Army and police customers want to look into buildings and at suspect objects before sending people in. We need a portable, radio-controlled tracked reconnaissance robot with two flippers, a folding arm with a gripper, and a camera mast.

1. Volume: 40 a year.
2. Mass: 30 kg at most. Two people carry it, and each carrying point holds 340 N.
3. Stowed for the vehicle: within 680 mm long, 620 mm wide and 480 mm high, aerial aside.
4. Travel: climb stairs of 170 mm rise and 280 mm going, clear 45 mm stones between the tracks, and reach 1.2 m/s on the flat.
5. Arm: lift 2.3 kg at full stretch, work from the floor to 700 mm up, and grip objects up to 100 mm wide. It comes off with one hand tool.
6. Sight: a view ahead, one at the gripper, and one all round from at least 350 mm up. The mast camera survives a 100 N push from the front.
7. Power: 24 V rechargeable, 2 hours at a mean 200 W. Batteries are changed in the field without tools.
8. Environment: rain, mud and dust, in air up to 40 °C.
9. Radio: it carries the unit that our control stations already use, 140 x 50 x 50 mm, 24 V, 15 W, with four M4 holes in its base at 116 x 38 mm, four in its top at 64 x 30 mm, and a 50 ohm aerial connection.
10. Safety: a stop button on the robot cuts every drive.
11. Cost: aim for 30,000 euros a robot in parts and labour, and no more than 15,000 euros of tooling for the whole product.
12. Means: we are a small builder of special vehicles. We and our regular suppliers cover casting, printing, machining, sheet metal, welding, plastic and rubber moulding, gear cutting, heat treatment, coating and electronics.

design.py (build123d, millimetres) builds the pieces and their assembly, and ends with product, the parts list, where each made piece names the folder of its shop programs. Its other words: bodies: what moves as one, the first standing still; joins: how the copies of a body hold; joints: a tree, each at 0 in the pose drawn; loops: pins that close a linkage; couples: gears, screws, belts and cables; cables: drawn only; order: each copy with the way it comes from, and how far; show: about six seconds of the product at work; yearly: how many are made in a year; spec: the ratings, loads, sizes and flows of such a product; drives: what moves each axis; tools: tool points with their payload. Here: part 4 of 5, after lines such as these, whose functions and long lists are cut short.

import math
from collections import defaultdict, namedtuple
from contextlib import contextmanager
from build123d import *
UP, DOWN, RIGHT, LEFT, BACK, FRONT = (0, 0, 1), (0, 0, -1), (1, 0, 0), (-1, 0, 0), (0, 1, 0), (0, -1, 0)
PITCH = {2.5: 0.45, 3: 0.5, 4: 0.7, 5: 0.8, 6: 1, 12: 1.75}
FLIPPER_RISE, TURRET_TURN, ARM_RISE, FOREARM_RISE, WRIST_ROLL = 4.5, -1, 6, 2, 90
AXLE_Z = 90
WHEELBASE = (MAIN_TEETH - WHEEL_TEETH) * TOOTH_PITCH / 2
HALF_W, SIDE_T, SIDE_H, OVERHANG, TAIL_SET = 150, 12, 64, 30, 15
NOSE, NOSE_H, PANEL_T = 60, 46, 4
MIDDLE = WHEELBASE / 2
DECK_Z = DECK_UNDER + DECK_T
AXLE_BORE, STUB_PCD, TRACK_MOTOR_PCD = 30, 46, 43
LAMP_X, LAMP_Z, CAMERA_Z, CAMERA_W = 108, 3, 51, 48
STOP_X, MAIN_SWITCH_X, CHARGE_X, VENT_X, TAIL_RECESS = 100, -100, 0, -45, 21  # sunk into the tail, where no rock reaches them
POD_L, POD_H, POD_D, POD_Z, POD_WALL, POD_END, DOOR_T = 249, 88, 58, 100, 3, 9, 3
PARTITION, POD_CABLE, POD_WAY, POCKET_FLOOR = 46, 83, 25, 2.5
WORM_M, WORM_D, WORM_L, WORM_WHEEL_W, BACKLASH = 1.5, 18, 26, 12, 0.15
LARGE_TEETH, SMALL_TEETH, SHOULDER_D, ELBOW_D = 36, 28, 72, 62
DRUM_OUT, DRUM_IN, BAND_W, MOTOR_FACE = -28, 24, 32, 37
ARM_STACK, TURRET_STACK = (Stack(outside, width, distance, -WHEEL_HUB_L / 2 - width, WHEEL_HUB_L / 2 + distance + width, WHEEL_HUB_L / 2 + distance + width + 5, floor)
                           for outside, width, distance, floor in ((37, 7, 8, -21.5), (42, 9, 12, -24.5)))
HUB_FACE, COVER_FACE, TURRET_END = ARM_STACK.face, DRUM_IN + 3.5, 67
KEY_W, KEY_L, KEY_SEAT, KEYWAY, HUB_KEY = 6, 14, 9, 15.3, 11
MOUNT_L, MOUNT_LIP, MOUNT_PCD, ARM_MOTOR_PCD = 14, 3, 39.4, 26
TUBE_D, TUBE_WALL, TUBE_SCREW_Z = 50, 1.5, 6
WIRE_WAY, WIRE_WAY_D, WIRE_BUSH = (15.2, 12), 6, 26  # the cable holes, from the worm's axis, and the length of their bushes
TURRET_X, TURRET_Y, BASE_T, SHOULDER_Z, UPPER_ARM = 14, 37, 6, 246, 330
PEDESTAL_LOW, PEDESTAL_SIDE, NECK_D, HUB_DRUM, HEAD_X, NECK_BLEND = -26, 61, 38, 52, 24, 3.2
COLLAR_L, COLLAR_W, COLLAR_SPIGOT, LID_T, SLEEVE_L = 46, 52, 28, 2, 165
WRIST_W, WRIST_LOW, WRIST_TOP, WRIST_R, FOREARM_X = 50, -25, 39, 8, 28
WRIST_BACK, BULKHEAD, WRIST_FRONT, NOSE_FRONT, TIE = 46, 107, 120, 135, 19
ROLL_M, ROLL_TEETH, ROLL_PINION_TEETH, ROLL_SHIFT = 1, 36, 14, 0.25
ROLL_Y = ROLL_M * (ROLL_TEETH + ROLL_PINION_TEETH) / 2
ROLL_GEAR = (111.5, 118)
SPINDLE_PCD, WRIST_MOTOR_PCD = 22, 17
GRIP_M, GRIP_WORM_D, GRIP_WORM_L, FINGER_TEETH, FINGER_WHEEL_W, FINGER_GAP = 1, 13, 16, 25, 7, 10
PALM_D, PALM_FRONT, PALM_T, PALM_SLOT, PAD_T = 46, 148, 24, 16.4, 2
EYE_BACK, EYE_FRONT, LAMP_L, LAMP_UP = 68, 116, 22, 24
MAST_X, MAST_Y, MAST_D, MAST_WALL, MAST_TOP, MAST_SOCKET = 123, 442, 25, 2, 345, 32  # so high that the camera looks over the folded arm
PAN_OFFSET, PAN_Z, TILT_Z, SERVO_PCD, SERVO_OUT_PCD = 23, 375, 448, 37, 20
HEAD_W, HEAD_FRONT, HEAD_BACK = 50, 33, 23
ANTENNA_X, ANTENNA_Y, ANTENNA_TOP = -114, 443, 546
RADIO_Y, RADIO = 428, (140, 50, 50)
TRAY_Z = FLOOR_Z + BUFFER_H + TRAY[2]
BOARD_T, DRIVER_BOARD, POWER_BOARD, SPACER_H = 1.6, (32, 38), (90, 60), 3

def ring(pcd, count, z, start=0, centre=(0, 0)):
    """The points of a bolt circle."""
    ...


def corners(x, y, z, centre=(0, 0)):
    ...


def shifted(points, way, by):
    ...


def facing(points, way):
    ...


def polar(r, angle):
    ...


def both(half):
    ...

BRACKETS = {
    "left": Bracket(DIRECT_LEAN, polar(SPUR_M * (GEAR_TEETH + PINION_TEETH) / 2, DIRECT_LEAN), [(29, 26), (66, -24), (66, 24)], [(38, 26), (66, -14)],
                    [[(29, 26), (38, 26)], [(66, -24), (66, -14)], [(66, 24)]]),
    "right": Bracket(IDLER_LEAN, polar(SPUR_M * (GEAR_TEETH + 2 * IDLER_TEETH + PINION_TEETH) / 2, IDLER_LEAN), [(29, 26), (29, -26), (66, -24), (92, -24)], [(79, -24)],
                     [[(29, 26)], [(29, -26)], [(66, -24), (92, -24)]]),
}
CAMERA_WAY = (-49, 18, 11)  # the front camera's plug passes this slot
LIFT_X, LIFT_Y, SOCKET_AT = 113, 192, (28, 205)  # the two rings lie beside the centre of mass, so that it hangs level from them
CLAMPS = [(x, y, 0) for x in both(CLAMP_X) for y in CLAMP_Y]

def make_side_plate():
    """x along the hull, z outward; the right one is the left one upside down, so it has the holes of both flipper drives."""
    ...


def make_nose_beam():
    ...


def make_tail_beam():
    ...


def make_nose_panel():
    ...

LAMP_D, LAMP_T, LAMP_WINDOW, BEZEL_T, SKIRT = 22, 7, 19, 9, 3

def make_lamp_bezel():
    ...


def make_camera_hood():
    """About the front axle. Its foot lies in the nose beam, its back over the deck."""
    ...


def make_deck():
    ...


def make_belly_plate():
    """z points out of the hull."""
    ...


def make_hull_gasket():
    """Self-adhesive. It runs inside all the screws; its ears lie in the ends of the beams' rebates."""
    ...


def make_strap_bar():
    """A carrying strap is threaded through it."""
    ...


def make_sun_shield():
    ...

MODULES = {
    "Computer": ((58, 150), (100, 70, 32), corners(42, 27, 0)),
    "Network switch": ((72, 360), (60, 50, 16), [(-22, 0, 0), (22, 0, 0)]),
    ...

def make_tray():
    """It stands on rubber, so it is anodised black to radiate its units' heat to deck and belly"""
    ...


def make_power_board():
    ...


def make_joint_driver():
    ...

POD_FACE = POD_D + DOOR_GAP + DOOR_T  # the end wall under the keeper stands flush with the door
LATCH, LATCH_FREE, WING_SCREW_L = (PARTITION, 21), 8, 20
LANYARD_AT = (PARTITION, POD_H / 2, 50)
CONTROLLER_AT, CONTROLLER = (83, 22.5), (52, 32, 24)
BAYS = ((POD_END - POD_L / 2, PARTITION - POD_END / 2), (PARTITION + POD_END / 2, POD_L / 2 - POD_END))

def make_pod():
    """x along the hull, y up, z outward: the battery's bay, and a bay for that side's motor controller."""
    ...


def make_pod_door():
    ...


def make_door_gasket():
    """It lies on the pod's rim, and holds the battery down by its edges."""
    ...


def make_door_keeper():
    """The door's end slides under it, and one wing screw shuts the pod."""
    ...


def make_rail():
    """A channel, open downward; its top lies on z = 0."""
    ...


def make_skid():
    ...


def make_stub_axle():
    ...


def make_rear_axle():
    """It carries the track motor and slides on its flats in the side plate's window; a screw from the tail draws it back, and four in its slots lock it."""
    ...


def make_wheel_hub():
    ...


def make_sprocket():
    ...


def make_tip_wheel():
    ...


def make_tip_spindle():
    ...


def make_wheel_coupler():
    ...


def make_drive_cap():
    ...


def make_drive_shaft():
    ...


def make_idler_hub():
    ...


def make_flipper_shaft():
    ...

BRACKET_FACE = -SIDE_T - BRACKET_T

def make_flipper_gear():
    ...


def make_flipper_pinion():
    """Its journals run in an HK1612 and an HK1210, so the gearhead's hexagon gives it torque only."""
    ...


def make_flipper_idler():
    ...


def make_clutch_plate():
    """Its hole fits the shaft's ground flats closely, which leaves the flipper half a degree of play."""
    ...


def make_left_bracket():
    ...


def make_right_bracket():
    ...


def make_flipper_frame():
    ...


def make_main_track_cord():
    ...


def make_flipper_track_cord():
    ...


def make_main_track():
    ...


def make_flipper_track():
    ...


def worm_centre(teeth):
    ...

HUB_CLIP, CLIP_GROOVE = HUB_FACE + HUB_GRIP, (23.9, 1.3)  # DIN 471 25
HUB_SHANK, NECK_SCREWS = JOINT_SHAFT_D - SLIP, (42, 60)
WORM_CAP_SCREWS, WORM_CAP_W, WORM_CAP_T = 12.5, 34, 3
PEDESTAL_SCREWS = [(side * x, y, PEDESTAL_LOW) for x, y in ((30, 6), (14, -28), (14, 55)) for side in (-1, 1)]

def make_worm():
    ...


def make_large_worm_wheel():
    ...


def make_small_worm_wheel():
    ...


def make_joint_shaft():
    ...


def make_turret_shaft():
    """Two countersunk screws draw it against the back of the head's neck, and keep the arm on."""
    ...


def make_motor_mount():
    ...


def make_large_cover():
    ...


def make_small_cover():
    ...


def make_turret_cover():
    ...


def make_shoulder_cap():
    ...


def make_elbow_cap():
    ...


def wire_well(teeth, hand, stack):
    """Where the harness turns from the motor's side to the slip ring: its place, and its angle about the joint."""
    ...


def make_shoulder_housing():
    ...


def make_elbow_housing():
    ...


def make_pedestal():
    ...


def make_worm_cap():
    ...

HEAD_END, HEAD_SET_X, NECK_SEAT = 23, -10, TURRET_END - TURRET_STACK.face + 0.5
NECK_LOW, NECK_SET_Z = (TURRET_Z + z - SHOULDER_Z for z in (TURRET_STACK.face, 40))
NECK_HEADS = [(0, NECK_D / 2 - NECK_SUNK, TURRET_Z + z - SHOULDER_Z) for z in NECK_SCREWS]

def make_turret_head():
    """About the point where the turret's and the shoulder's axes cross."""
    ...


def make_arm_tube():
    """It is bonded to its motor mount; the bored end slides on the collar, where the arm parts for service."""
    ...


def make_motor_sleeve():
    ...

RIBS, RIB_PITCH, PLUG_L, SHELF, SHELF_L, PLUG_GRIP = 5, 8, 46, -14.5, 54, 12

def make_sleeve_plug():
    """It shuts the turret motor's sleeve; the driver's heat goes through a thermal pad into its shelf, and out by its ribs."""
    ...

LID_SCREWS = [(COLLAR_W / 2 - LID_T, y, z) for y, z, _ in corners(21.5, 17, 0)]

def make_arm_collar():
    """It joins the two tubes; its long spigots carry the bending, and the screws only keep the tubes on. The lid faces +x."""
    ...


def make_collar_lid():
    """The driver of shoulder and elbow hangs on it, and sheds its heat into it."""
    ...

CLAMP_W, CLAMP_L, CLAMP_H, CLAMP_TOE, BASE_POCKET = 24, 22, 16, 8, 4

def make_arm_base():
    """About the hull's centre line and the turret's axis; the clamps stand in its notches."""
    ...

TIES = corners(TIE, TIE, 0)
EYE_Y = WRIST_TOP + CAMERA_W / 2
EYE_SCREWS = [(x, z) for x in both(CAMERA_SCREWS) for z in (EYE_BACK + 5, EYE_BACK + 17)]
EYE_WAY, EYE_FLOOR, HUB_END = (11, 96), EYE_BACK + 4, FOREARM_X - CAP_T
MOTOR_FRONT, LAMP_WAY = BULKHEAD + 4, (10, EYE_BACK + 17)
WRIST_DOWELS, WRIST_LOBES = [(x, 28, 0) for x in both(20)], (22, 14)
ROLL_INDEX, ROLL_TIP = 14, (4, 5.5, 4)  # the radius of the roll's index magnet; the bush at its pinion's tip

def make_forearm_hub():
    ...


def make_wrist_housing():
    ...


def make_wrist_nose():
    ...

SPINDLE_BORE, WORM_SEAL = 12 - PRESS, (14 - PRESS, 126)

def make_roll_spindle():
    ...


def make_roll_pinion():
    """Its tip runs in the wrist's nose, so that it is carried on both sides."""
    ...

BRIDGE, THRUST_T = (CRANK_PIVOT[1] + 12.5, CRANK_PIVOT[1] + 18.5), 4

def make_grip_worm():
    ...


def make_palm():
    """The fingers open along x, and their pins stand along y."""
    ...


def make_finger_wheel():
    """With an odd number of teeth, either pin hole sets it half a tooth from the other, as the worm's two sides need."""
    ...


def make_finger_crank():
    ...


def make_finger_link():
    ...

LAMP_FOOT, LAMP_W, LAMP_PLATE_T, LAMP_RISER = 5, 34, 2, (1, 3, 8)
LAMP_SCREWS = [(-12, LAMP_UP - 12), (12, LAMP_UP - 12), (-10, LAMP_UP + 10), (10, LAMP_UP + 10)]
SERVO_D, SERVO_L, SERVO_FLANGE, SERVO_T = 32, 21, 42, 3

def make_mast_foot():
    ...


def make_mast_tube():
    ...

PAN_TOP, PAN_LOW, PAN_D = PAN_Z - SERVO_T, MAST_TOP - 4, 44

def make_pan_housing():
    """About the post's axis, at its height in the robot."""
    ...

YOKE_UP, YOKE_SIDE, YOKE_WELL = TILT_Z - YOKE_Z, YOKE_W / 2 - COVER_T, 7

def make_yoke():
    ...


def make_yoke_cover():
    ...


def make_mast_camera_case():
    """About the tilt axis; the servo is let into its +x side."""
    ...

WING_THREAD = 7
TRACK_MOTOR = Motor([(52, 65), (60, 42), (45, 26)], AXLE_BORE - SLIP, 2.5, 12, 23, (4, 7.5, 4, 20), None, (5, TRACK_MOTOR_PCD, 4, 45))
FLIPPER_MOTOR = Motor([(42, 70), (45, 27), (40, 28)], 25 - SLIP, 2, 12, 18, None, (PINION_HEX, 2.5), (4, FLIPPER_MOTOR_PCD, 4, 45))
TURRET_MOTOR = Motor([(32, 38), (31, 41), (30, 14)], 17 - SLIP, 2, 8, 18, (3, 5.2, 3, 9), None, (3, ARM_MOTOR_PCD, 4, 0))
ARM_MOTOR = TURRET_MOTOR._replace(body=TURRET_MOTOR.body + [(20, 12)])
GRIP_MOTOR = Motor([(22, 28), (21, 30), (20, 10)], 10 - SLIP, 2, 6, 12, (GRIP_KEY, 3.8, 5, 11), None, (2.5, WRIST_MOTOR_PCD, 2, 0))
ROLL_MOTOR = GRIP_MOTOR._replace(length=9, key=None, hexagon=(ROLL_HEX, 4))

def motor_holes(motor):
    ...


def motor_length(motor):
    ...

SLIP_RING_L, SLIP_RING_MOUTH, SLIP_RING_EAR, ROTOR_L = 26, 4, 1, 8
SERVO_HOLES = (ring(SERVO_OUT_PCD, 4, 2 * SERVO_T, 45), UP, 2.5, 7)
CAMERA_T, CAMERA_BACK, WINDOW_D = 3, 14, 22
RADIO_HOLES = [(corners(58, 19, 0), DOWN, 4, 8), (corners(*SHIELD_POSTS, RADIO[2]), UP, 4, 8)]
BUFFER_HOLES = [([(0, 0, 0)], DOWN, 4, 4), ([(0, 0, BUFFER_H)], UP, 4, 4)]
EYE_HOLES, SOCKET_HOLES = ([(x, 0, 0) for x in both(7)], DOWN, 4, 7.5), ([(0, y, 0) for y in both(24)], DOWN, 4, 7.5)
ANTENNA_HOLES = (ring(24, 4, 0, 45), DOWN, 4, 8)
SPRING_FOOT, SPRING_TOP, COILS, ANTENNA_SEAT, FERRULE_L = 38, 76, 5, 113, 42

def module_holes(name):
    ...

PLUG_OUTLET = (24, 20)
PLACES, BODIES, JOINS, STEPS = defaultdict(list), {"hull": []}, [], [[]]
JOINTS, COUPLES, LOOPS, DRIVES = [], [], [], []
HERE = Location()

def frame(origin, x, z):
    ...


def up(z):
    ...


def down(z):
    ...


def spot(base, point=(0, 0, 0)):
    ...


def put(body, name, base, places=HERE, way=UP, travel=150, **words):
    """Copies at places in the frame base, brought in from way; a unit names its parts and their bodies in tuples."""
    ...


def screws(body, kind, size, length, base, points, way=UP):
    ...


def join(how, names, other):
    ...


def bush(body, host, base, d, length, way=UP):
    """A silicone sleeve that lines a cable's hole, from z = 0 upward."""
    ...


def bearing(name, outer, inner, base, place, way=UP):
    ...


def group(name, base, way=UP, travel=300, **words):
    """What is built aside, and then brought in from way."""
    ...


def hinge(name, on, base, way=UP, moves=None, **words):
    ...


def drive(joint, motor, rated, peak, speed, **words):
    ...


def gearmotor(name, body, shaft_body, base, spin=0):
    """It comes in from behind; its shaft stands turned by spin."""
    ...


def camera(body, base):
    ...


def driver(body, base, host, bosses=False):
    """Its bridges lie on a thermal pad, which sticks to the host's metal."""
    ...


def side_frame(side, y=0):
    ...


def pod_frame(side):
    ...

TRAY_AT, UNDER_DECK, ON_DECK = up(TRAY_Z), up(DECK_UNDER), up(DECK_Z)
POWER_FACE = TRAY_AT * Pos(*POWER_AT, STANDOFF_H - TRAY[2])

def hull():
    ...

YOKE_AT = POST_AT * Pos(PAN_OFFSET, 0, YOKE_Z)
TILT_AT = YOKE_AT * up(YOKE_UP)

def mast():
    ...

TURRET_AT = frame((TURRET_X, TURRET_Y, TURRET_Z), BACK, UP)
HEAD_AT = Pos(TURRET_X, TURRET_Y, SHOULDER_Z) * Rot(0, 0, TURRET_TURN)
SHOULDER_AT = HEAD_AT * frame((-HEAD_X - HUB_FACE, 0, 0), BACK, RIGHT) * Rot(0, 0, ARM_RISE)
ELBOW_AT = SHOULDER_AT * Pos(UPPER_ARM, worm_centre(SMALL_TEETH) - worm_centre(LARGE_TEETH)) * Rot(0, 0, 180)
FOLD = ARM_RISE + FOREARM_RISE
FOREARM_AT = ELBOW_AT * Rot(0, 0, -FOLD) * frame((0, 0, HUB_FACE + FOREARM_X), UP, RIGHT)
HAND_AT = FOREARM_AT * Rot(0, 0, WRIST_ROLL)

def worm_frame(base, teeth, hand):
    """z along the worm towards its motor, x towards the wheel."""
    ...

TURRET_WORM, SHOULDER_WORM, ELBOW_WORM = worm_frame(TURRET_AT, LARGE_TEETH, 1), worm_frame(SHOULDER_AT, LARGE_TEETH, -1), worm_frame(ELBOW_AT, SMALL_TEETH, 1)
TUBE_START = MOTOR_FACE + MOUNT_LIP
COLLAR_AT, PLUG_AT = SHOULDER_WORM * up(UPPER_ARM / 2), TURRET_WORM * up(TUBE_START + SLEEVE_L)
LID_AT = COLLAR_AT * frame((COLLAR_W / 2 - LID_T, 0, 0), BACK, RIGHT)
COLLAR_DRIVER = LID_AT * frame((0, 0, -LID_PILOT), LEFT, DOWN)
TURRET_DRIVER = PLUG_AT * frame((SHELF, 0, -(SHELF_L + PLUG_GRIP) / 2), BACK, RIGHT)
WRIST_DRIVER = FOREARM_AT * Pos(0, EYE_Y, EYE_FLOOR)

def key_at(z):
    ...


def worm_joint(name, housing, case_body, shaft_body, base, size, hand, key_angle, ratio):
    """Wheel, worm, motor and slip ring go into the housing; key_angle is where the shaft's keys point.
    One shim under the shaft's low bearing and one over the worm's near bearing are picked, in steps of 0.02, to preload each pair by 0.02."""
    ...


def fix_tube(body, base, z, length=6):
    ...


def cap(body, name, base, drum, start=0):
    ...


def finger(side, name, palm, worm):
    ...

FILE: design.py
def forearm():
    base = FOREARM_AT
    put("forearm", "Forearm hub", base)
    with group("wrist", base):
        housing = put("forearm", "Wrist housing", base)
        for x in both(EYE_WAY[0]):
            bush("forearm", housing, base * frame((x, WRIST_TOP - 2, EYE_WAY[1]), RIGHT, BACK), 8, 6)
        join("press", put("forearm", "Dowel 3x10", base, facing(shifted(WRIST_DOWELS, UP, WRIST_BACK - 5), UP), DOWN) + put("forearm", "Dowel 3x10", base, Pos(*WRIST_DOWELS[1]) * up(WRIST_FRONT - 5)), housing)
        join("glue", put("forearm", "Roll index sensor", base, Pos(0, -ROLL_INDEX) * down(MOTOR_FRONT), DOWN), housing)
        motors = []
        for name, body, y, spin in (("Grip motor", "grip worm", 0, WRIST_ROLL), ("Roll motor", "roll pinion", ROLL_Y, 0)):
            motors.append(gearmotor(name, "forearm", body, base * Pos(0, y, BULKHEAD), spin))
            screws("forearm", "Countersunk", 2.5, 8, base, ring(WRIST_MOTOR_PCD, 2, MOTOR_FRONT, 0, (0, y)))
        pinion = put("roll pinion", "Roll pinion", base, Pos(0, ROLL_Y))
        join("glue", pinion, motors[1][1:])  # retaining compound: the hexagon drives, and no press loads the gearhead
    with group("gripper", base):
        palm = put("hand", "Palm", HAND_AT)
        join("press", put("hand", "Tip bush", HAND_AT, up(BRIDGE[0]), DOWN), palm)
        put(("hand", "grip worm"), ("Thrust bearing race", "Thrust bearing needles"), HAND_AT, down(BRIDGE[0]), DOWN)
        worm = put("grip worm", "Grip worm", HAND_AT, way=DOWN)
        with group("wrist nose", base, DOWN):
            nose = put("forearm", "Wrist nose", base)
            rings = [bearing("Wheel bearing", "forearm", "hand", base, up(WRIST_FRONT + z), DOWN) for z in (6, -1)]
            join("press", [outer for outer, _ in rings] + put("forearm", "Pinion bush", base, Pos(0, ROLL_Y, WRIST_FRONT), DOWN), nose)
        with group("roll spindle", base, DOWN):
            spindle = put("hand", "Roll spindle", HAND_AT)
            join("press", put("hand", "Spindle bush", HAND_AT, down(NOSE_FRONT + 0.9)), spindle)
            join("press", put("hand", "Worm seal", HAND_AT, up(WORM_SEAL[1] - 3), DOWN), spindle)
            join("glue", put("hand", "Index magnet", HAND_AT, Pos(-ROLL_INDEX, 0, ROLL_GEAR[0]), DOWN), spindle)
        screws("hand", "Countersunk", 3, 30, HAND_AT, ring(SPINDLE_PCD, 4, ROLL_GEAR[0], 45), DOWN)
        finger(1, "upper", palm, worm)
        finger(-1, "lower", palm, worm)
    screws("forearm", "Cap", 4, 90, base, shifted(TIES, UP, NOSE_FRONT - 7))
    with group("wrist camera", base, BACK):
        case = put("forearm", "Wrist camera case", base)
        bush("forearm", case, base * frame((LAMP_WAY[0], WRIST_TOP + CAMERA_W - 4, LAMP_WAY[1]), RIGHT, BACK), 5, 4)
        driver("forearm", WRIST_DRIVER, case)
        camera("forearm", base * Pos(0, EYE_Y, EYE_FRONT))
    lamp = base * Pos(0, WRIST_TOP + CAMERA_W, EYE_BACK)
    with group("wrist lamp", base, BACK):
        bush("forearm", put("forearm", "Lamp housing", lamp), lamp * frame(LAMP_RISER, RIGHT, BACK), 5, 12, DOWN)
        put("forearm", "Lamp", lamp, Pos(0, LAMP_UP, LAMP_L - LAMP_T))
        put("forearm", "Lamp plate", lamp, up(LAMP_L))
        screws("forearm", "Button", 2.5, 6, lamp, [(x, y, LAMP_L + LAMP_PLATE_T) for x, y in LAMP_SCREWS])
    screws("forearm", "Cap", 3, 60, base, [(x, WRIST_TOP + CAMERA_W + LAMP_FOOT, z) for x, z in EYE_SCREWS], BACK)
    hinge("roll", "forearm", base * up(WRIST_FRONT + 6), moves="hand")
    hinge("roll pinion", "forearm", base * Pos(0, ROLL_Y, BULKHEAD))
    hinge("grip worm", "hand", base * up(PALM_FRONT))
    COUPLES.append({"follows": "roll pinion", "drive": "roll", "ratio": -ROLL_TEETH / ROLL_PINION_TEETH, "between": pinion + spindle})
    drive("roll", motors[1], 4, 6, 90)
    drive("grip", motors[0], 13, 16, 12, **{"with": "roll"})


def upper_arm():
    body = "upper arm"
    motor, shoulder_shaft, shoulder_keys, mount = worm_joint("shoulder", "Shoulder housing", body, "turret", SHOULDER_AT, "Large", -1, 90 - ARM_RISE, 1)
    drive("shoulder", motor, 40, 60, 20, brake=True)
    join("glue", put(body, "Arm tube", SHOULDER_WORM, up(TUBE_START)), mount)
    fix_tube(body, SHOULDER_WORM, TUBE_START + TUBE_SCREW_Z)
    put(body, "Arm collar", COLLAR_AT)
    fix_tube(body, COLLAR_AT, -COLLAR_L / 2 - TUBE_SCREW_Z, 5)
    with group("elbow", COLLAR_AT):
        motor, elbow_shaft, elbow_keys, mount = worm_joint("elbow", "Elbow housing", body, "forearm", ELBOW_AT, "Small", 1, -90 - FOLD, -1)
        drive("elbow", motor, 20, 30, 25, brake=True)
        join("glue", put(body, "Arm tube", ELBOW_WORM, up(TUBE_START)), mount)
        fix_tube(body, ELBOW_WORM, TUBE_START + TUBE_SCREW_Z)
    fix_tube(body, COLLAR_AT, COLLAR_L / 2 + TUBE_SCREW_Z, 5)
    with group("collar lid", LID_AT):
        driver(body, COLLAR_DRIVER, put(body, "Collar lid", LID_AT), bosses=True)
    screws(body, "Countersunk", 2.5, 6, LID_AT, [(y, z, LID_T) for _, y, z in LID_SCREWS])
    cap(body, "Shoulder cap", SHOULDER_AT * down(DRUM_OUT), SHOULDER_D)
    cap(body, "Elbow cap", ELBOW_AT * down(DRUM_OUT), ELBOW_D)
    put("turret", "Key", shoulder_keys, key_at(HUB_FACE + HUB_KEY), RIGHT)
    put("forearm", "Key", elbow_keys, key_at(HUB_FACE + HUB_KEY), RIGHT)
    with group("forearm", ELBOW_AT):
        forearm()
    join("snap", put("forearm", "Circlip 25", elbow_keys, up(HUB_CLIP)), elbow_shaft)
    cap("forearm", "Forearm cap", FOREARM_AT * frame((HUB_END, 0, 0), BACK, RIGHT), HUB_DRUM, 45)
    return shoulder_shaft, shoulder_keys


def arm():
    motor, _, keys, _ = worm_joint("turret", "Pedestal", "hull", "turret", TURRET_AT, "Large", 1, 180 + TURRET_TURN, 1)
    drive("turret", motor, 15, 25, 30)
    worm_cap = TURRET_WORM * down(WORM_CAP_T - MOTOR_FACE)
    put("hull", "Worm cap", worm_cap)
    screws("hull", "Countersunk", 3, 8, worm_cap, corners(WORM_CAP_SCREWS, WORM_CAP_SCREWS, WORM_CAP_T))
    put("hull", "Motor sleeve", TURRET_WORM, up(TUBE_START), travel=200)
    fix_tube("hull", TURRET_WORM, TUBE_START + TUBE_SCREW_Z)
    with group("sleeve plug", PLUG_AT):
        driver("hull", TURRET_DRIVER, put("hull", "Sleeve plug", PLUG_AT))
        put("hull", "Gland", PLUG_AT, up(PLUG_L))
    fix_tube("hull", PLUG_AT, -TUBE_SCREW_Z)
    put("hull", "Arm base", ON_DECK, Pos(0, TURRET_Y), DOWN)
    screws("hull", "Countersunk", 5, 16, TURRET_AT, shifted(PEDESTAL_SCREWS, DOWN, BASE_T), DOWN)
    put("turret", "Key", keys, key_at(TURRET_STACK.face + HUB_KEY), RIGHT)
    put("turret", "Turret head", HEAD_AT)
    screws("turret", "Countersunk", 5, 10, HEAD_AT, NECK_HEADS, BACK)
    screws("turret", "Set", 4, 4, HEAD_AT, [(0, -KEY_SEAT - KEY_W - 4, NECK_SET_Z)], FRONT)
    with group("upper arm", HEAD_AT, LEFT):
        shoulder_shaft, shoulder_keys = upper_arm()
    join("snap", put("turret", "Circlip 25", shoulder_keys, up(HUB_CLIP)), shoulder_shaft)
    screws("turret", "Set", 6, 12, HEAD_AT, [(HEAD_SET_X, -HUB_SHANK / 2 - 12, 0)], FRONT)
    cap("turret", "Hub cap", HEAD_AT * frame((HEAD_END, 0, 0), BACK, RIGHT), HUB_DRUM, 45)
    hinge("turret", "hull", TURRET_AT)
    hinge("shoulder", "turret", SHOULDER_AT, moves="upper arm", range=[-3, 177])
    hinge("elbow", "upper arm", ELBOW_AT, DOWN, "forearm", range=[-3, 267], after={"shoulder": 84})


hull()
mast()
with group("arm", HERE):
    arm()
put("hull", "Base clamp", ON_DECK, [Pos(x, y) * Rot(0, 0, 180 * (x < 0)) for x, y, _ in CLAMPS], travel=25)
screws("hull", "Cap", 5, 25, ON_DECK, shifted(CLAMPS, UP, CLAMP_H))


# ---------------------------------------------------------------- Cables
# Each line is a cable with all its cores, the return among them; plugs and the lacing that takes their pull aren't drawn

CABLES = []
LEAD_D = 2


def way_of(legs):
    """Each leg is a body, a frame, and the corners of the way in that frame."""
    return [(body, Vector(spot(base, p))) for body, base, *points in legs for p in points]


def lay(d, way):
    """Rounds each corner as widely as its two runs allow, up to three and a half diameters."""
    runs = [q - p for (_, p), (_, q) in zip(way, way[1:])]
    turns = [0, *(math.tan(math.radians(before.get_angle(after)) / 2) + 1e-3 for before, after in zip(runs, runs[1:])), 0]
    room = [0.99 * run.length / (start + end + 1e-6) for run, start, end in zip(runs, turns, turns[1:])]
    through = [(*way[0], runs[0])]
    for k, ((body, corner), before, after) in enumerate(zip(way[1:], runs, runs[1:])):
        bend = turns[k + 1] * min(3.5 * d, room[k], room[k + 1])
        through += [(body, corner - before.normalized() * bend, before), (body, corner + after.normalized() * bend, after)] if bend > 0.2 else [(body, corner, after)]
    through.append((*way[-1], runs[-1]))
    CABLES.append({"d": d, "finish": "black rubber", "through": [[body, [round(v, 2) for v in p], [round(v, 3) for v in run.normalized()]] for body, p, run in through]})


def cable(d, *legs):
    lay(d, way_of(legs))


def loom(*legs):
    """The ways of four leads that lie two by two: 24 V, its return, CAN and Ethernet."""
    way = way_of(legs)
    runs, leads = [(q - p).normalized() for (_, p), (_, q) in zip(way, way[1:])], []
    across = runs[0].cross(runs[1]).normalized()
    for u, v, _ in corners(LEAD_D / 2, LEAD_D / 2, 0):
        offset = across * u + across.cross(runs[0]) * v
        leads.append([])
        for (body, corner), before, after in zip(way, runs[:1] + runs, runs + runs[-1:]):
            offset -= before * (offset.dot(before + after) / before.dot(before + after))
            leads[-1].append((body, corner + offset))
    return leads


def inside(*points):
    return ("hull", HERE, *points)


def terminal(name, way, along=0, out=15):
    """Into the side of a unit on the tray that looks along way."""
    (x, y), (w, l, h), _ = MODULES[name]
    face = (x + way[0] * w / 2 + abs(way[1]) * along, y + way[1] * l / 2 + abs(way[0]) * along, TRAY_Z + h / 2)
    return shifted([face], way, out) + [face]


def board_plug(x, y):
    return [tuple(spot(POWER_FACE, (x, y, BOARD_T + rise))) for rise in (28, 12)]


def port(side, u, v):
    """A place in the pod's grommet, in the pod's frame and as y and z of the hull."""
    x, y = POD_CABLE + u, AXLE_Z - POD_Z + v
    return (x, y), (MIDDLE + side * x, POD_Z + y)


def from_controller(side, u, v, terminal_at, rise):
    """From a terminal on the controller's top, in an arch, to the grommet."""
    (x, y), _ = port(side, u, v)
    top = POD_WALL + CONTROLLER[2]
    return ("hull", pod_frame(side), (*terminal_at, top), (*terminal_at, top + rise), (x, y, top + rise))


PORT = 3.9  # the four thick cables lie in a square in the grommet, round the CAN lead
FLIPPER_MOTOR_AT = {side: spot(side_frame(side), (*BRACKETS[hand].pinion, BRACKET_FACE - motor_length(FLIPPER_MOTOR) + 42)) for side, hand in ((1, "left"), (-1, "right"))}
for side, way in ((1, RIGHT), (-1, LEFT)):
    (x, y), at = port(side, -PORT, PORT)
    cable(7, ("hull", pod_frame(side), (BAYS[0][1], -15, 38), (x, y, 38)), inside((side * 108, *at), *terminal("Battery combiner", way, 0, 50)))
    cable(7, from_controller(side, -PORT, -PORT, (x, 32), 23), inside((side * 116, *port(side, -PORT, -PORT)[1]), *terminal("Breaker block", way, -4, 50 if side > 0 else 86)))
    cable(7, from_controller(side, PORT, -PORT, (x + 2 * PORT, 32), 23), inside((side * 122, *port(side, PORT, -PORT)[1]), (side * 112, 345, 98), (side * 52, 360, 102), (side * 52, WHEELBASE - 27, 102)))
    x, y, z = FLIPPER_MOTOR_AT[side]
    cable(5.5, from_controller(side, PORT, PORT, (102, 26), 20), inside((side * 118, *port(side, PORT, PORT)[1]), *[(118, 240, 113), (90, 110, 113)] * (side > 0), (x + side * 40, y + 30, 115), (x, y + 17, z + 16)))
    cable(2.5, inside((side * 141.5, -AXLE_BORE / 2, AXLE_Z), (side * 141.5, -20, AXLE_Z), (side * 127, -39, AXLE_Z), (side * 105, -39, AXLE_Z + 10), (side * 45, 0, 112), (x + side * 15, y - 6, 112), (x, y - 4, z + 22)))
    cable(2.5, from_controller(side, 0, 0, (66, 14), 14), inside((side * 128, *port(side, 0, 0)[1]), *[(100, 310, 112), (-60, 312, 112)] * (side > 0), *[(-128, 170, 108), (-88, 305, 108)] * (side < 0), *terminal("Motion controller", FRONT, side * 14, 14)))
    cable(2.5, inside((side * LAMP_X, -NOSE - PANEL_T, AXLE_Z + LAMP_Z), (side * LAMP_X, -44, AXLE_Z + LAMP_Z), (side * 50, -36, 102), (-52 + side * 3, 10, 112), *board_plug(-6 + side * 3, -22)))

for start, end, x in (("Battery combiner", "Contactor", -10), ("Contactor", "Breaker block", -10), ("Battery combiner", "Breaker block", 18)):  # plus through the contactor, and minus past it
    cable(6.5, inside(*((x, terminal(name, way)[1][1], TRAY_Z + 11) for name, way in ((start, BACK), (end, FRONT)))))
cable(4, inside(*terminal("Battery combiner", LEFT, -14, 20)[::-1], (-76, 180, 110), *board_plug(-30, -22)))
cable(2.5, inside(*terminal("Contactor", LEFT, 0, 12)[::-1], (-44, 230, 110), *board_plug(12, -22)))
cable(3, inside(*board_plug(28, -22)[::-1], (2, 190, 112), (46, 205, 108), *terminal("Computer", BACK, -6, 11)))
cable(2.5, inside(*board_plug(28, 22)[::-1], (46, 300, 108), *terminal("Network switch", FRONT, -24)))
cable(2.5, inside(*board_plug(16, 22)[::-1], (-50, 290, 106), *terminal("Motion controller", FRONT, 22)))
cable(3, inside(*terminal("Computer", BACK, 24, 30)[::-1], (82, 250, 78), *terminal("Network switch", FRONT, 10)))
cable(2.5, inside(*terminal("Computer", BACK, 10, 20)[::-1], (50, 250, 113), (-60, 280, 113), *terminal("Motion controller", FRONT, 6)))

# From the tail, over the track motors
TAIL_BACK = WHEELBASE + TAIL_SET + NOSE - TAIL_RECESS - 20
for x, plug in ((STOP_X, board_plug(-28, 22)), (MAIN_SWITCH_X, board_plug(-14, 22))):
    cable(2.5, inside((-x, TAIL_BACK, AXLE_Z + 7), (-x, TAIL_BACK, 119), (-x, 385, 119), (-x, 330, 116), *plug))
cable(5, inside((CHARGE_X, TAIL_BACK + 6, AXLE_Z + 7), (CHARGE_X, TAIL_BACK + 3, 117), (CHARGE_X, 380, 117), (50, 300, 112), (60, 262, 94), *terminal("Battery combiner", RIGHT, 14, 25)))
cable(3, inside((0, CAMERA_WAY[0] - 2, AXLE_Z + CAMERA_Z - 16), (0, CAMERA_WAY[0] - 2, 100), (0, -25, 100), (0, 5, 115), (0, 200, 116), (58, 300, 112), *terminal("Network switch", FRONT, -12)))
cable(3, inside((2, RADIO_Y - 16, DECK_Z), (2, RADIO_Y - 16, 116), (14, 385, 112), *terminal("Network switch", LEFT, 8, 20)))
cable(2.5, inside((-2, RADIO_Y - 16, DECK_Z), (-2, RADIO_Y - 16, 117), (-20, 388, 117), (ANTENNA_X, 388, 118), (ANTENNA_X, ANTENNA_Y, 118), (ANTENNA_X, ANTENNA_Y, DECK_Z)))

# Mast: up the post to the pan servo's slip ring, and on through the yoke and the hollow tilt servo
cable(3, inside(*terminal("Network switch", RIGHT, -12, 18)[::-1], (MAST_X, 395, 119), (MAST_X, MAST_Y, 119), (MAST_X, MAST_Y, MAST_TOP + 3), (MAST_X + PAN_OFFSET, MAST_Y, MAST_TOP), (MAST_X + PAN_OFFSET, MAST_Y, PAN_TOP - SERVO_L + 4)))
cable(2, inside(*terminal("Motion controller", RIGHT, 8)[::-1], (20, 386, 110), (MAST_X - 3, 388, 114), (MAST_X - 3, 410, 119)))
cable(2, ("mast camera", TILT_AT, (HEAD_W / 2 - SERVO_T - SERVO_L, 0, -10), (-7, -4, -10), (-6, CAMERA_BACK - HEAD_FRONT, -6)))
cable(3, ("yoke", YOKE_AT, (0, 0, -4), (0, 0, 13), (40.5, 0, 13), (40.5, 0, YOKE_UP)), ("mast camera", TILT_AT, (-8, 0, 0), (-8, CAMERA_BACK - HEAD_FRONT, 0)))

# Arm: one plug on the deck, and a cable round to the gland
cable(5, inside(*terminal("Breaker block", FRONT, 26, 22)[::-1], (SOCKET_AT[0], 255, 104), (*SOCKET_AT, 104), (*SOCKET_AT, DECK_Z)))
cable(2, inside(*terminal("Motion controller", FRONT, -2)[::-1], (-70, 290, 114), (SOCKET_AT[0] - 3, SOCKET_AT[1] - 2, 114), (SOCKET_AT[0] - 3, SOCKET_AT[1] - 2, DECK_Z)))
cable(2, inside(*terminal("Network switch", FRONT, 0)[::-1], (66, 290, 114), (SOCKET_AT[0] + 3, SOCKET_AT[1] - 2, 114), (SOCKET_AT[0] + 3, SOCKET_AT[1] - 2, DECK_Z)))
cable(6.5, inside((SOCKET_AT[0], SOCKET_AT[1] + PLUG_OUTLET[0], DECK_Z + PLUG_OUTLET[1]), (SOCKET_AT[0], 345, DECK_Z + PLUG_OUTLET[1])), ("hull", PLUG_AT, (0, 0, PLUG_L + 57), (0, 0, PLUG_L - 16)))

# From there four loose leads run from driver to driver. Each joint has a slip ring, so none is twisted; their crimped ends pass all holes, and the plugs' housings are clipped on after
MOTOR_TAIL = MOTOR_FACE + MOUNT_L + motor_length(TURRET_MOTOR)


def beside_motor(angle, s):
    return (*polar(18.6, angle), s)


def from_slip_ring(body, base, teeth, hand, stack):
    """From the stator through the notch, the well and the motor mount into the tube."""
    (x, y, angle), low = wire_well(teeth, hand, stack), stack.floor - 3.8
    return [(body, base, (0, 0, stack.floor + SLIP_RING_MOUTH), (0, 0, low), (*polar(stack.outside / 2 - 1, angle), low), (x + 1, y, -WIRE_WAY[1])),
            (body, worm_frame(base, teeth, hand), (WIRE_WAY[0], hand * WIRE_WAY[1], MOTOR_FACE + MOUNT_L + 6))]


def rotor_end(stack):
    return (0, 0, stack.floor + SLIP_RING_L + ROTOR_L)


def to_collar(base, teeth, hand):
    """Round the motor, to the side that faces the driver's plugs."""
    return from_slip_ring("upper arm", base, teeth, hand, ARM_STACK) + [("upper arm", worm_frame(base, teeth, hand), *(beside_motor(hand * angle, s) for angle, s in ((72, 76), (95, 87), (118, 98), (140, 110), (140, 147))))]


def past_driver(body, board, arriving, leaving):
    """Three leads end at the driver's plugs and start there again; the Ethernet lead runs on."""
    plugs = [(body, board, (x, y, 30), (x, y, z)) for side in (-1, 1) for x, y, z in ((10.8, side * 6.5, 21), (10.8, side * 2.5, 21), (2.5, side * 7.6, 12))]
    for lead, plug in zip(arriving[:3] + leaving[:3], plugs):
        lay(LEAD_D, lead + way_of([plug]))
    lay(LEAD_D, arriving[3] + leaving[3][::-1])


past_driver("hull", TURRET_DRIVER, loom(*from_slip_ring("hull", TURRET_AT, LARGE_TEETH, 1, TURRET_STACK), ("hull", TURRET_WORM, (WIRE_WAY[0], WIRE_WAY[1], MOTOR_TAIL + 5))),
            loom(("hull", PLUG_AT, (0, 0, PLUG_L - 16), (0, 0, 15), (9, 5, -5))))
for lead in loom(("turret", TURRET_AT, rotor_end(TURRET_STACK)), ("turret", HEAD_AT, (0, 0, -24), (24, 0, 0)), ("turret", SHOULDER_AT, rotor_end(ARM_STACK))):
    lay(LEAD_D, lead)
past_driver("upper arm", COLLAR_DRIVER, loom(*to_collar(SHOULDER_AT, LARGE_TEETH, -1)), loom(*to_collar(ELBOW_AT, SMALL_TEETH, 1)))
EYE_PLUGS = [(10.8, -6.5, 90), (10.8, -2.5, 90), (2.5, -8.6, 84), (4, 0, EYE_FRONT - CAMERA_BACK)]
for lead, (x, y, z) in zip(loom(("forearm", ELBOW_AT, rotor_end(ARM_STACK)), ("forearm", FOREARM_AT, (6, 0, 0), (7, 7, 22), (16, 5, 42), (16, 5, 74), (13.2, 16, EYE_WAY[1]), (13.2, 30, EYE_WAY[1]), (EYE_WAY[0], WRIST_TOP + 3, EYE_WAY[1]))), EYE_PLUGS):
    lay(LEAD_D, lead + way_of([("forearm", FOREARM_AT, (x, EYE_Y + y, 94.5 if z > EYE_WAY[1] else 97), (x, EYE_Y + y, z))]))


def encoder_lead(body, base, teeth, hand, stack):
    """From the joint's encoder out through the motor mount and along the motor."""
    y, z = worm_centre(teeth) - WIRE_WAY[0], WIRE_WAY[1]
    return [(body, base, (*polar(stack.outside / 2, hand * 45), z), (19, hand * y, z)), (body, worm_frame(base, teeth, hand), *((WIRE_WAY[0], -hand * z, s) for s in (MOTOR_FACE, 60)), beside_motor(-hand * 40, 110))]


cable(2, *encoder_lead("hull", TURRET_AT, LARGE_TEETH, 1, TURRET_STACK), ("hull", TURRET_WORM, beside_motor(-40, MOTOR_TAIL + 3)), ("hull", TURRET_DRIVER, (7.5, -16, 24), (7.5, -16, 10)))
cable(2.5, ("hull", TURRET_WORM, (0, -8, MOTOR_TAIL)), ("hull", TURRET_DRIVER, (-12, -6.8, 28), (-12, -6.8, 14)))
for base, teeth, hand in ((SHOULDER_AT, LARGE_TEETH, -1), (ELBOW_AT, SMALL_TEETH, 1)):
    cable(2, *encoder_lead("upper arm", base, teeth, hand, ARM_STACK), ("upper arm", COLLAR_DRIVER, (-12, hand * 23, 9), (-4, hand * 17, 10)))
    cable(2.5, ("upper arm", worm_frame(base, teeth, hand), (-5, -hand * 12, MOTOR_TAIL)), ("upper arm", COLLAR_DRIVER, (-12, hand * 6.8, 27), (-12, hand * 6.8, 14)))
for y, x in ((0, -17), (ROLL_Y, -19.5)):
    tail = BULKHEAD - motor_length(GRIP_MOTOR)
    cable(2, ("forearm", FOREARM_AT, (-10, y * 0.8, tail + 5), (x, 6, tail + 15), (x, 6, 78), (-13.2, 16, EYE_WAY[1] + y / 10 - 1), (-13.2, 30, EYE_WAY[1] + y / 10 - 1), (-EYE_WAY[0], WRIST_TOP + 3, EYE_WAY[1] + y / 10 - 1),
              (-12, EYE_Y - 6.8 + y / 2, 97), (-12, EYE_Y - 6.8 + y / 2, 86)))
cable(1.5, ("forearm", FOREARM_AT, (0, -ROLL_INDEX, MOTOR_FRONT - 12), (0, -ROLL_INDEX, 88), (-15, -12, 88), (-16, 10, 92), (-12.5, 30, 94), (-9, WRIST_TOP + 3, 94), (7.5, EYE_Y - 16, 92), (7.5, EYE_Y - 16, 82)))
cable(2, ("forearm", WRIST_DRIVER, (10.8, 4.5, 18), (8, 4.5, EYE_FRONT - CAMERA_BACK - EYE_FLOOR)))
cable(1.5, ("forearm", WRIST_DRIVER, (2.5, 2.7, 10), (2.5, 2.7, 17)), ("forearm", FOREARM_AT * Pos(0, WRIST_TOP + CAMERA_W, EYE_BACK), (10, -9, 17), (10, 1.5, 17), (1, 1.5, 8), (1, LAMP_UP - 3, 8), (0, LAMP_UP, LAMP_L - LAMP_T)))

# The lanyard of each pod's wing screw, which its door keeps
for side in (-1, 1):
    cable(1.2, ("hull", pod_frame(side), *shifted([LANYARD_AT], BACK, 1), (LATCH[0] + 8, POD_H / 2 + 3, POD_FACE + 4), (LATCH[0] + 26, LATCH[1] + 8, POD_FACE + 3), (LATCH[0] + 5, LATCH[1] + 1, POD_FACE + 3)))


# ---------------------------------------------------------------- Pieces

TAN, BLACK = "#d6b588 paint", "black anodised"
AL, AL_STRONG, AL_SHEET, STEEL, CASE_STEEL, STAINLESS = "aluminium 6061-T6", "aluminium 7075-T6", "aluminium 5052-H32", "alloy steel 42CrMo4", "case-hardening steel 16MnCr5", "stainless steel 304"
MADE = {
    (AL, TAN): "Side plate, Nose beam, Tail beam, Deck, Camera hood, Strap bar, Flipper frame, Arm base, Pedestal, Worm cap, Turret head, Shoulder housing, Elbow housing, "
               "Turret cover, Large cover, Small cover, Shoulder cap, Elbow cap, Hub cap, Motor mount, Arm tube, Arm collar, Collar lid, Forearm hub, Wrist housing, Wrist nose",
    (AL, BLACK): "Nose panel, Lamp bezel, Pod, Pod door, Door keeper, Wheel hub, Wheel coupler, Idler hub, Motor sleeve, Sleeve plug, Base clamp, Wrist camera case, "
                 "Lamp housing, Lamp plate, Mast foot, Mast tube, Pan housing, Yoke, Yoke cover, Mast camera case",
    (AL, "aluminium"): "Left bracket, Right bracket",
    (AL_STRONG, BLACK): "Stub axle, Rear axle, Drive cap, Tip spindle, Turret shaft, Joint shaft, Palm, Jaw",
    (AL_STRONG, TAN): "Belly plate",
    (AL_SHEET, BLACK): "Rail, Tray",
    (AL_SHEET, TAN): "Sun shield",
    (STEEL, "blackened steel"): "Drive shaft, Flipper shaft, Roll spindle, Roll pinion",
    (CASE_STEEL, "ground steel"): "Flipper gear, Flipper pinion, Flipper idler, Worm, Grip worm",
    ("wear steel 450 HB", "steel"): "Clutch plate",
    (STAINLESS, "blackened steel"): "Finger crank, Finger link, Finger washer",
    ("PA12", "black plastic"): "Finger guard",
    ("acetal (POM)", "black plastic"): "Sprocket, Tip wheel, Skid",
    ("rubber NR", "black rubber"): "Main track, Flipper track, Jaw pad",
    ("rubber EPDM", "black rubber"): "Hull gasket",
    ("foam", "black rubber"): "Door gasket",
    ("FR4", "green plastic"): "Power board, Joint driver",
}
PIECES = {name: {"folder": name.lower().replace(" ", "_"), "material": material, "finish": finish} for (material, finish), names in MADE.items() for name in names.split(", ")}
PIECES["Forearm cap"] = {**PIECES["Hub cap"], "finish": "black paint"}
STANDARDS = {"Cap": "ISO4762", "Button": "ISO7380", "Countersunk": "ISO10642", "Set": "ISO4026"}
PIECES.update({name: {"bought": f"{STANDARDS[name.split()[0]]} {name.split()[-1]}"} for name in PLACES if " screw M" in name})
PIECES.update({name: {"bought": standard} for name, standard in {
    "Lock nut M5": "ISO7040 M5", "Lock nut M6": "ISO7040 M6", "Lock nut M12": "ISO7040 M12", "Washer M5": "ISO7089 M5", "Washer M6": "ISO7089 M6", "Washer M12": "ISO7089 M12",
    "Sealing washer M4": "NYLON M4", "Sealing washer M5": "NYLON M5", "Clinch nut": "CLINCH M5", "Standoff": "STANDOFF M3x8", "Gland": "GLAND M12", "Trunnion pin": "ISO2338 8x26", "Jaw pin": "ISO2338 4x16",
    "Dowel 3x10": "ISO2338 3x10", "Dowel 4x12": "ISO2338 4x12", "Index magnet": "MAGNET 3x2",
}.items()})


def tapped(*holes):
    return [{"male": False, "d": d, "pitch": PITCH[d], "from": list(p), "to": list(shifted([p], way, -depth)[0])} for points, way, d, depth in holes for p in points]


def threaded(male, d, pitch, start, end):
    return [{"male": male, "d": d, "pitch": pitch, "from": [0, 0, start], "to": [0, 0, end]}]


def buy(name, sold_as, material, finish, grams, threads=None):
    PIECES[name] = {"bought": sold_as, "material": material, "finish": finish, "grams": grams, **({"threads": threads} if threads else {})}


for name, sold_as, grams in (("Wheel", "deep groove ball bearing 61806-2RS, 30 x 42 x 7", 25), ("Joint", "angular contact ball bearing 71805, 25 x 37 x 7", 21),
                             ("Turret", "angular contact ball bearing 7905, 25 x 42 x 9", 42), ("Worm", "angular contact ball bearing 7901, 12 x 24 x 6", 11),
                             ("Tip", "deep groove ball bearing 6000-2RS, 10 x 26 x 8", 19), ("Idler", "deep groove ball bearing 6802-2RS, 15 x 24 x 5", 7),
                             ("Tilt", "deep groove ball bearing 688-2RS, 8 x 16 x 5", 4)):
    buy(f"{name} bearing outer ring", sold_as, "bearing steel", "ground steel", round(0.6 * grams, 1))
    buy(f"{name} bearing inner ring", sold_as, "bearing steel", "ground steel", round(0.4 * grams, 1))
for name, motor, sold_as, grams in (
    ("Track", TRACK_MOTOR, "brushless planetary gear motor 52 mm with a flat 60 mm motor, 24 V 200 W, 24:1, with Hall sensors and spring brake", 1300),
    ("Flipper", FLIPPER_MOTOR, "brushless planetary gear motor 42 mm with a flat 45 mm motor, 24 V 70 W, 156:1, 15 N m and 22 peak, with hexagon shaft, Hall sensors and spring brake", 750),
    ("Turret", TURRET_MOTOR, "DC planetary gear motor 32 mm, 24 V 30 W, 33:1, with encoder", 310),
    ("Shoulder", ARM_MOTOR, "DC planetary gear motor 32 mm, 24 V 60 W, 66:1, with encoder and spring brake", 370),
    ("Elbow", ARM_MOTOR, "DC planetary gear motor 32 mm, 24 V 40 W, 51:1, with encoder and spring brake", 350),
    ("Roll", ROLL_MOTOR, "DC planetary gear motor 22 mm, 24 V 14 W, 231:1, with hexagon shaft and encoder", 125),
    ("Grip", GRIP_MOTOR, "DC planetary gear motor 22 mm, 24 V 14 W, 186:1, with encoder", 125),
):
    buy(f"{name} motor", sold_as, "steel", "black steel", grams, tapped(motor_holes(motor)))
    buy(f"{name} motor shaft", sold_as, "steel", "steel", {12: 31, 8: 12, 6: 6}[motor.shaft])
for name, sold_as in (("Pan", "hollow-shaft servo actuator 32 mm, 24 V 10 W, 100:1, with encoder, driver and slip ring"), ("Tilt", "hollow-shaft servo actuator 32 mm, 24 V 10 W, 100:1, with encoder and driver")):
    buy(f"{name} servo", sold_as, "aluminium", BLACK, 75)
    buy(f"{name} servo output", sold_as, "steel", "blackened steel", 20, tapped(SERVO_HOLES))

for names, sold_as, material, finishes, grams in (
    (("Flipper encoder", "Flipper encoder hub"), "hollow-shaft absolute encoder 15 x 30 x 7, 5 V, 14 bit", "aluminium", ("black plastic", "steel"), (6, 6)),
    (("Joint encoder", "Joint encoder hub"), "hollow-shaft absolute encoder 28 x 37 x 7, 3.3 V, 17 bit", "aluminium", ("black plastic", "steel"), (6, 6)),
    (("Turret encoder", "Turret encoder hub"), "hollow-shaft absolute encoder 28 x 42 x 7, 3.3 V, 17 bit", "aluminium", ("black plastic", "steel"), (9, 6)),
    (("Needle bearing cup", "Needle bearing needles"), "drawn cup needle bearing HK1512, 15 x 21 x 12", "bearing steel", ("bright steel", "bright steel"), (6, 5)),
    (("Pinion bearing cup", "Pinion bearing needles"), "drawn cup needle bearing HK1612, 16 x 22 x 12", "bearing steel", ("bright steel", "bright steel"), (6.6, 5.4)),
    (("Small needle bearing cup", "Small needle bearing needles"), "drawn cup needle bearing HK1210, 12 x 16 x 10", "bearing steel", ("bright steel", "bright steel"), (2.5, 2.1)),
    (("Thrust bearing race", "Thrust bearing needles"), "axial needle bearing AXK0515 with two washers, 5 x 15 x 4", "bearing steel", ("bright steel", "bright steel"), (1.2, 2)),
    (("Slip ring", "Slip ring rotor"), "capsule slip ring 12 mm, 18 ways of 2 A, rated for 100 Mbit Ethernet, with flange and drive bush", "aluminium", ("black plastic", "black plastic"), (9, 3)),
    (("Camera", "Camera window"), "sealed Ethernet camera module 48 x 48, 24 V 3 W", "aluminium", (BLACK, "#20242e plastic"), (45, 3)),
    (("Antenna ferrule", "Antenna sleeve", "Antenna rod"), "glass-fibre antenna 2.4 GHz, 50 ohm, with threaded coaxial plug", "glass fibre", ("steel", "black plastic", "#c9ccd0 plastic"), (40, 20, 45)),
):
    for name, finish, mass in zip(names, finishes, grams):
        buy(name, sold_as, material, finish, mass)
PIECES["Antenna ferrule"]["threads"] = threaded(True, 10, 1, 0, -8)
buy("Antenna mount", "antenna spring mount with coaxial socket, 50 ohm", "steel and rubber", "black steel", 260, tapped(ANTENNA_HOLES) + threaded(False, 10, 1, ANTENNA_SEAT, ANTENNA_SEAT - 10))
buy("Main track cord", "endless rubberised aramid cord ply 1350 x 65 x 0.8", "aramid fabric", "black rubber", 80)
buy("Flipper track cord", "endless rubberised aramid cord ply 887.5 x 47 x 0.8", "aramid fabric", "black rubber", 38)
for name, module, teeth, worm_d, bore, grams in (("Large worm", WORM_M, LARGE_TEETH, WORM_D, "25 with keyway", 165), ("Small worm", WORM_M, SMALL_TEETH, WORM_D, "25 with keyway", 83), ("Finger", GRIP_M, FINGER_TEETH, GRIP_WORM_D, "4.1 with two pin holes", 24)):
    buy(f"{name} wheel", f"throated worm wheel, module {module}, {teeth} teeth, for a right-hand worm of {worm_d} mm, bore {bore}", "aluminium bronze CuAl10Ni", "bronze", grams)
for name, size, grams in (("Joint", "33.5 x 37", 0.8), ("Turret", "37 x 42", 1.2), ("Worm", "20 x 24", 0.5)):
    buy(f"{name} shim", f"bearing shim ring {size} x 0.5, steel, from a set of 0.2 to 0.8", "steel", "bright steel", grams)
for name, stack in (("Joint", ARM_STACK), ("Turret", TURRET_STACK)):
    buy(f"{name} distance ring", f"bearing distance ring 25 x 28 x {stack.distance}", "steel", "steel", stack.distance)
buy("Bonded seal M4", "bonded seal M4, 4.5 x 7 x 1, nitrile", "steel and rubber", "zinc steel", 0.1)
buy("Bonded seal M5", "bonded seal M5, 5.7 x 10 x 1, nitrile", "steel and rubber", "zinc steel", 0.3)
buy("Axle O-ring", "O-ring 64 x 2, nbr", "rubber", "black rubber", 0.8)
buy("Compression limiter", "compression limiter M4, 4.3 x 6 x 4, zinc steel", "steel", "zinc steel", 0.4)
buy("Idler pin", "hardened dowel pin 12 m6 x 40, steel, ISO 8734", "steel", "ground steel", 35)
buy("Pivot pin", "hardened dowel pin 4 m6 x 24, steel, ISO 8734", "hardened steel, 60 HRC", "ground steel", 2.4)
buy("Drive pin", "hardened dowel pin 3 m6 x 16, steel, ISO 8734", "hardened steel, 60 HRC", "ground steel", 0.9)
buy("Thermal pad", "soft self-adhesive thermal gap pad 8 x 22 x 3, 6 W/mK", "silicone", "grey plastic", 1.6)
buy("Roll index sensor", "Hall switch in a 3 x 12 barrel, 3.3 V", "stainless steel", "stainless steel", 0.5)
buy("Pinion bush", "wrapped plain bush 4 x 5.5 x 4, PTFE-lined", "bronze", "bronze", 0.3)
buy("Hub seal", "rotary shaft seal 32 x 42 x 7, nbr", "rubber", "black rubber", 7)
buy("Flipper seal", "rotary shaft seal G 15 x 21 x 3, nbr", "rubber", "black rubber", 1.3)
buy("Joint seal", "rotary shaft seal G 28 x 35 x 4, nbr", "rubber", "black rubber", 3)
buy("Worm seal", "rotary shaft seal G 10 x 14 x 3, nbr", "rubber", "black rubber", 0.5)
buy("Hub washer", "nylon sealing washer 25 x 34 x 0.5", "PA6", "black plastic", 0.2)
buy("Circlip 30", "shaft circlip DIN 471 30 x 1.5, groove 28.6 x 1.6", "spring steel", "blackened steel", 3.2)
buy("Circlip 25", "shaft circlip DIN 471 25 x 1.2, groove 23.9 x 1.3", "spring steel", "blackened steel", 1.8)
buy("Key", "square-ended parallel key DIN6885 B 6 x 6 x 14, steel C45", "steel C45", "bright steel", 4)
buy("Large washer M6", "large or penny washer ISO7093 M6, 18 x 1.6, zinc steel", "zinc steel", "zinc steel", 2.8)
buy("Outer thrust washer", "PTFE-faced thrust washer 15 x 28 x 1", "bronze", "bronze", 3)
buy("Inner thrust washer", "PTFE-faced thrust washer 15 x 38 x 1", "bronze", "bronze", 7)
buy("Distance ring", "bearing distance ring 15 x 18 x 4", "steel", "steel", 2.2)
buy("Clutch lining", "torque limiter friction lining 46 x 15 x 1", "phenolic laminate", "brown plastic", 2.8)
buy("Disc spring", "disc spring 31.5 x 16.3 x 2, 2.75 high unloaded, pressed to 2.3 for 5100 N", "spring steel 51CrV4", "blackened steel", 8.9)
buy("Tip bush", "plain bush 5 x 7 x 6", "bronze", "bronze", 0.9)
buy("Spindle bush", "flanged plain bush 10 x 12 x 7", "bronze", "bronze", 2.6)
buy("Rail spacer", "aluminium round spacer M5 x 13, plain, outside 10", "aluminium", BLACK, 2)
buy("Shield spacer", "aluminium round spacer M4 x 10, plain, outside 8", "aluminium", BLACK, 1)
buy("Board spacer", "aluminium round spacer M2.5 x 3, plain, outside 5", "aluminium", "aluminium", 0.1)
buy("Wing screw", "captive wing screw M5 x 20 with a waisted shank and a wire lanyard, zinc steel", "steel", "zinc steel", 8.2, threaded(True, 5, 0.8, -WING_SCREW_L, WING_THREAD - WING_SCREW_L))
buy("Buffer", "vibration mount 15 x 15, tapped M4 both ends", "steel and rubber", "black rubber", 7, tapped(*BUFFER_HOLES))
buy("Lifting eye", "folding lashing ring 42 mm on a tapped foot", "stainless steel", "stainless steel", 55, tapped(EYE_HOLES))
buy("Deck socket", "sealed flange socket with angled plug, 24 V 13 A, CAN and Ethernet", "aluminium", BLACK, 35, tapped(SOCKET_HOLES))
buy("Lamp", "sealed LED lamp 22 mm, 24 V 3 W", "aluminium", "chrome", 7)
buy("Battery", "lithium-ion battery pack 24 V 10 Ah with plug, pull strap, 30 A fuse, protection board and thermistor", "lithium cells", "black plastic", 1350)
buy("Battery liner", "self-adhesive insulating sheet, polycarbonate V0, 1 mm", "PC V0", "black plastic", 15)
buy("Battery pad", "self-adhesive soft PU foam pad 46 x 20 x 10, 40 kPa at 25%, faced with PTFE slip film", "foam", "black rubber", 2)
buy("Slot bush", "split silicone cable sleeve, for a slot of 18 x 11 in a 4 mm wall", "silicone", "black rubber", 0.3)
buy("Grommet", "rubber grommet for a 25 mm hole, 25 x 19, 5.5 mm panel", "rubber", "black rubber", 3.5)
PIECES.update({name: {"bought": f"silicone cable sleeve, for a hole and length of {name.split()[-1]}", "material": "silicone", "finish": "black rubber", "grams": 0.3} for name in PLACES if name.startswith("Cable bush")})
buy("Motor controller", "two-channel brushless motor controller 24 V, 22 A and 8 A peak, with brake outputs, encoder input and CAN", "aluminium", "black plastic", 70)
buy("Radio", "sealed Ethernet radio 2.4 GHz, 24 V 15 W", "aluminium", BLACK, 420, tapped(*RADIO_HOLES))
for name, sold_as, grams in (("Computer", "industrial embedded computer 12 V 15 W, for a case at up to 85 C", 240), ("Network switch", "six-port Ethernet switch 5 V 2 W, with passive power on its ports", 45), ("Motion controller", "real-time controller with inertial sensor and CAN, 5 V 2 W", 40),
                             ("Battery combiner", "two-way combiner for two 24 V packs, 2 x 40 A, back-to-back MOSFETs that pass braking current, with soft start, a 10 A charging input and a 5 A output, both with resettable fuses", 70),
                             ("Contactor", "DC contactor 24 V 100 A", 110), ("Breaker block", "block of self-resetting circuit breakers, 25 A, 25 A and 10 A, with a minus bar", 55)):
    buy(name, sold_as, "aluminium" if name in ("Computer", "Battery combiner") else "PA6", "black plastic", grams, tapped(module_holes(name)))
for name, sold_as, finish, d, grams in (("Stop button", "emergency stop button 16 mm, short body, 2 NC, IP67", "red plastic", 16, 16), ("Main switch", "latching push switch 16 mm, 24 V 5 A, IP67", "black plastic", 16, 14),
                                        ("Charge socket", "charging socket 16 mm with cap, 30 V 8 A, IP67", "black plastic", 16, 14), ("Pressure vent", "pressure vent M12 x 1, IP67", "black plastic", 12, 3)):
    buy(name, sold_as, "PA6", finish, grams, threaded(True, d, 1, 0, -10))
for d in (12, 16):
    buy(f"Panel nut M{d}", f"thin panel nut M{d} x 1", "brass", "nickel", 2.2, threaded(False, d, 1, 0, 3))


def copies(name, shape):
    return [place * shape for place in PLACES[name]]


if __name__ == "__main__":
    assembly = Compound(children=[
        *copies("Side plate", make_side_plate()),  # Side plate
        *copies("Drive shaft", make_drive_shaft()),  # Drive shaft
        *copies("Stub axle", make_stub_axle()),  # Stub axle
        *copies("Rear axle", make_rear_axle()),  # Rear axle
        *copies("Wheel hub", make_wheel_hub()),  # Wheel hub
        *copies("Sprocket", make_sprocket()),  # Sprocket
        *copies("Pod", make_pod()),  # Pod
        *copies("Door keeper", make_door_keeper()),  # Door keeper
        *copies("Pod door", make_pod_door()),  # Pod door
        *copies("Door gasket", make_door_gasket()),  # Door gasket
        *copies("Rail", make_rail()),  # Rail
        *copies("Skid", make_skid()),  # Skid
        *copies("Main track", make_main_track()),  # Main track
        *copies("Main track cord", make_main_track_cord()),  # Main track cord
        *copies("Drive cap", make_drive_cap()),  # Drive cap
        *copies("Wheel coupler", make_wheel_coupler()),  # Wheel coupler
        *copies("Flipper shaft", make_flipper_shaft()),  # Flipper shaft
        *copies("Flipper frame", make_flipper_frame()),  # Flipper frame
        *copies("Tip wheel", make_tip_wheel()),  # Tip wheel
        *copies("Tip spindle", make_tip_spindle()),  # Tip spindle
        *copies("Idler hub", make_idler_hub()),  # Idler hub
        *copies("Clutch plate", make_clutch_plate()),  # Clutch plate
        *copies("Flipper gear", make_flipper_gear()),  # Flipper gear
        *copies("Left bracket", make_left_bracket()),  # Left bracket
        *copies("Right bracket", make_right_bracket()),  # Right bracket
        *copies("Flipper idler", make_flipper_idler()),  # Flipper idler
        *copies("Flipper pinion", make_flipper_pinion()),  # Flipper pinion
        *copies("Flipper track", make_flipper_track()),  # Flipper track
        *copies("Flipper track cord", make_flipper_track_cord()),  # Flipper track cord
        *copies("Nose beam", make_nose_beam()),  # Nose beam
        *copies("Tail beam", make_tail_beam()),  # Tail beam
        *copies("Nose panel", make_nose_panel()),  # Nose panel
        *copies("Lamp bezel", make_lamp_bezel()),  # Lamp bezel
        *copies("Hull gasket", make_hull_gasket()),  # Hull gasket
        *copies("Belly plate", make_belly_plate()),  # Belly plate
        *copies("Tray", make_tray()),  # Tray
        *copies("Power board", make_power_board()),  # Power board
        *copies("Deck", make_deck()),  # Deck
        *copies("Mast foot", make_mast_foot()),  # Mast foot
        *copies("Strap bar", make_strap_bar()),  # Strap bar
        *copies("Camera hood", make_camera_hood()),  # Camera hood
        *copies("Sun shield", make_sun_shield()),  # Sun shield
        *copies("Mast tube", make_mast_tube()),  # Mast tube
        *copies("Pan housing", make_pan_housing()),  # Pan housing
        *copies("Yoke", make_yoke()),  # Yoke
        *copies("Mast camera case", make_mast_camera_case()),  # Mast camera case
        *copies("Yoke cover", make_yoke_cover()),  # Yoke cover
        *copies("Pedestal", make_pedestal()),  # Pedestal
        *copies("Turret shaft", make_turret_shaft()),  # Turret shaft
        *copies("Turret cover", make_turret_cover()),  # Turret cover
        *copies("Joint shaft", make_joint_shaft()),  # Joint shaft
        *copies("Large cover", make_large_cover()),  # Large cover
        *copies("Large worm wheel", make_large_worm_wheel()),  # Large worm wheel
        *copies("Worm", make_worm()),  # Worm
        *copies("Motor mount", make_motor_mount()),  # Motor mount
        *copies("Worm cap", make_worm_cap()),  # Worm cap
        *copies("Motor sleeve", make_motor_sleeve()),  # Motor sleeve
        *copies("Sleeve plug", make_sleeve_plug()),  # Sleeve plug
        *copies("Joint driver", make_joint_driver()),  # Joint driver
        *copies("Arm base", make_arm_base()),  # Arm base
        *copies("Turret head", make_turret_head()),  # Turret head
        *copies("Shoulder housing", make_shoulder_housing()),  # Shoulder housing
        *copies("Arm tube", make_arm_tube()),  # Arm tube
        *copies("Arm collar", make_arm_collar()),  # Arm collar
        *copies("Elbow housing", make_elbow_housing()),  # Elbow housing
        *copies("Small cover", make_small_cover()),  # Small cover
        *copies("Small worm wheel", make_small_worm_wheel()),  # Small worm wheel
        *copies("Collar lid", make_collar_lid()),  # Collar lid
        *copies("Shoulder cap", make_shoulder_cap()),  # Shoulder cap
        *copies("Elbow cap", make_elbow_cap()),  # Elbow cap
        *copies("Forearm hub", make_forearm_hub()),  # Forearm hub
        *copies("Wrist housing", make_wrist_housing()),  # Wrist housing
        *copies("Roll pinion", make_roll_pinion()),  # Roll pinion
        *copies("Palm", make_palm()),  # Palm
        *copies("Grip worm", make_grip_worm()),  # Grip worm
        *copies("Wrist nose", make_wrist_nose()),  # Wrist nose
        *copies("Roll spindle", make_roll_spindle()),  # Roll spindle
        *copies("Finger crank", make_finger_crank()),  # Finger crank
        *copies("Finger link", make_finger_link()),  # Finger link
        *copies("Finger wheel", make_finger_wheel()),  # Finger wheel
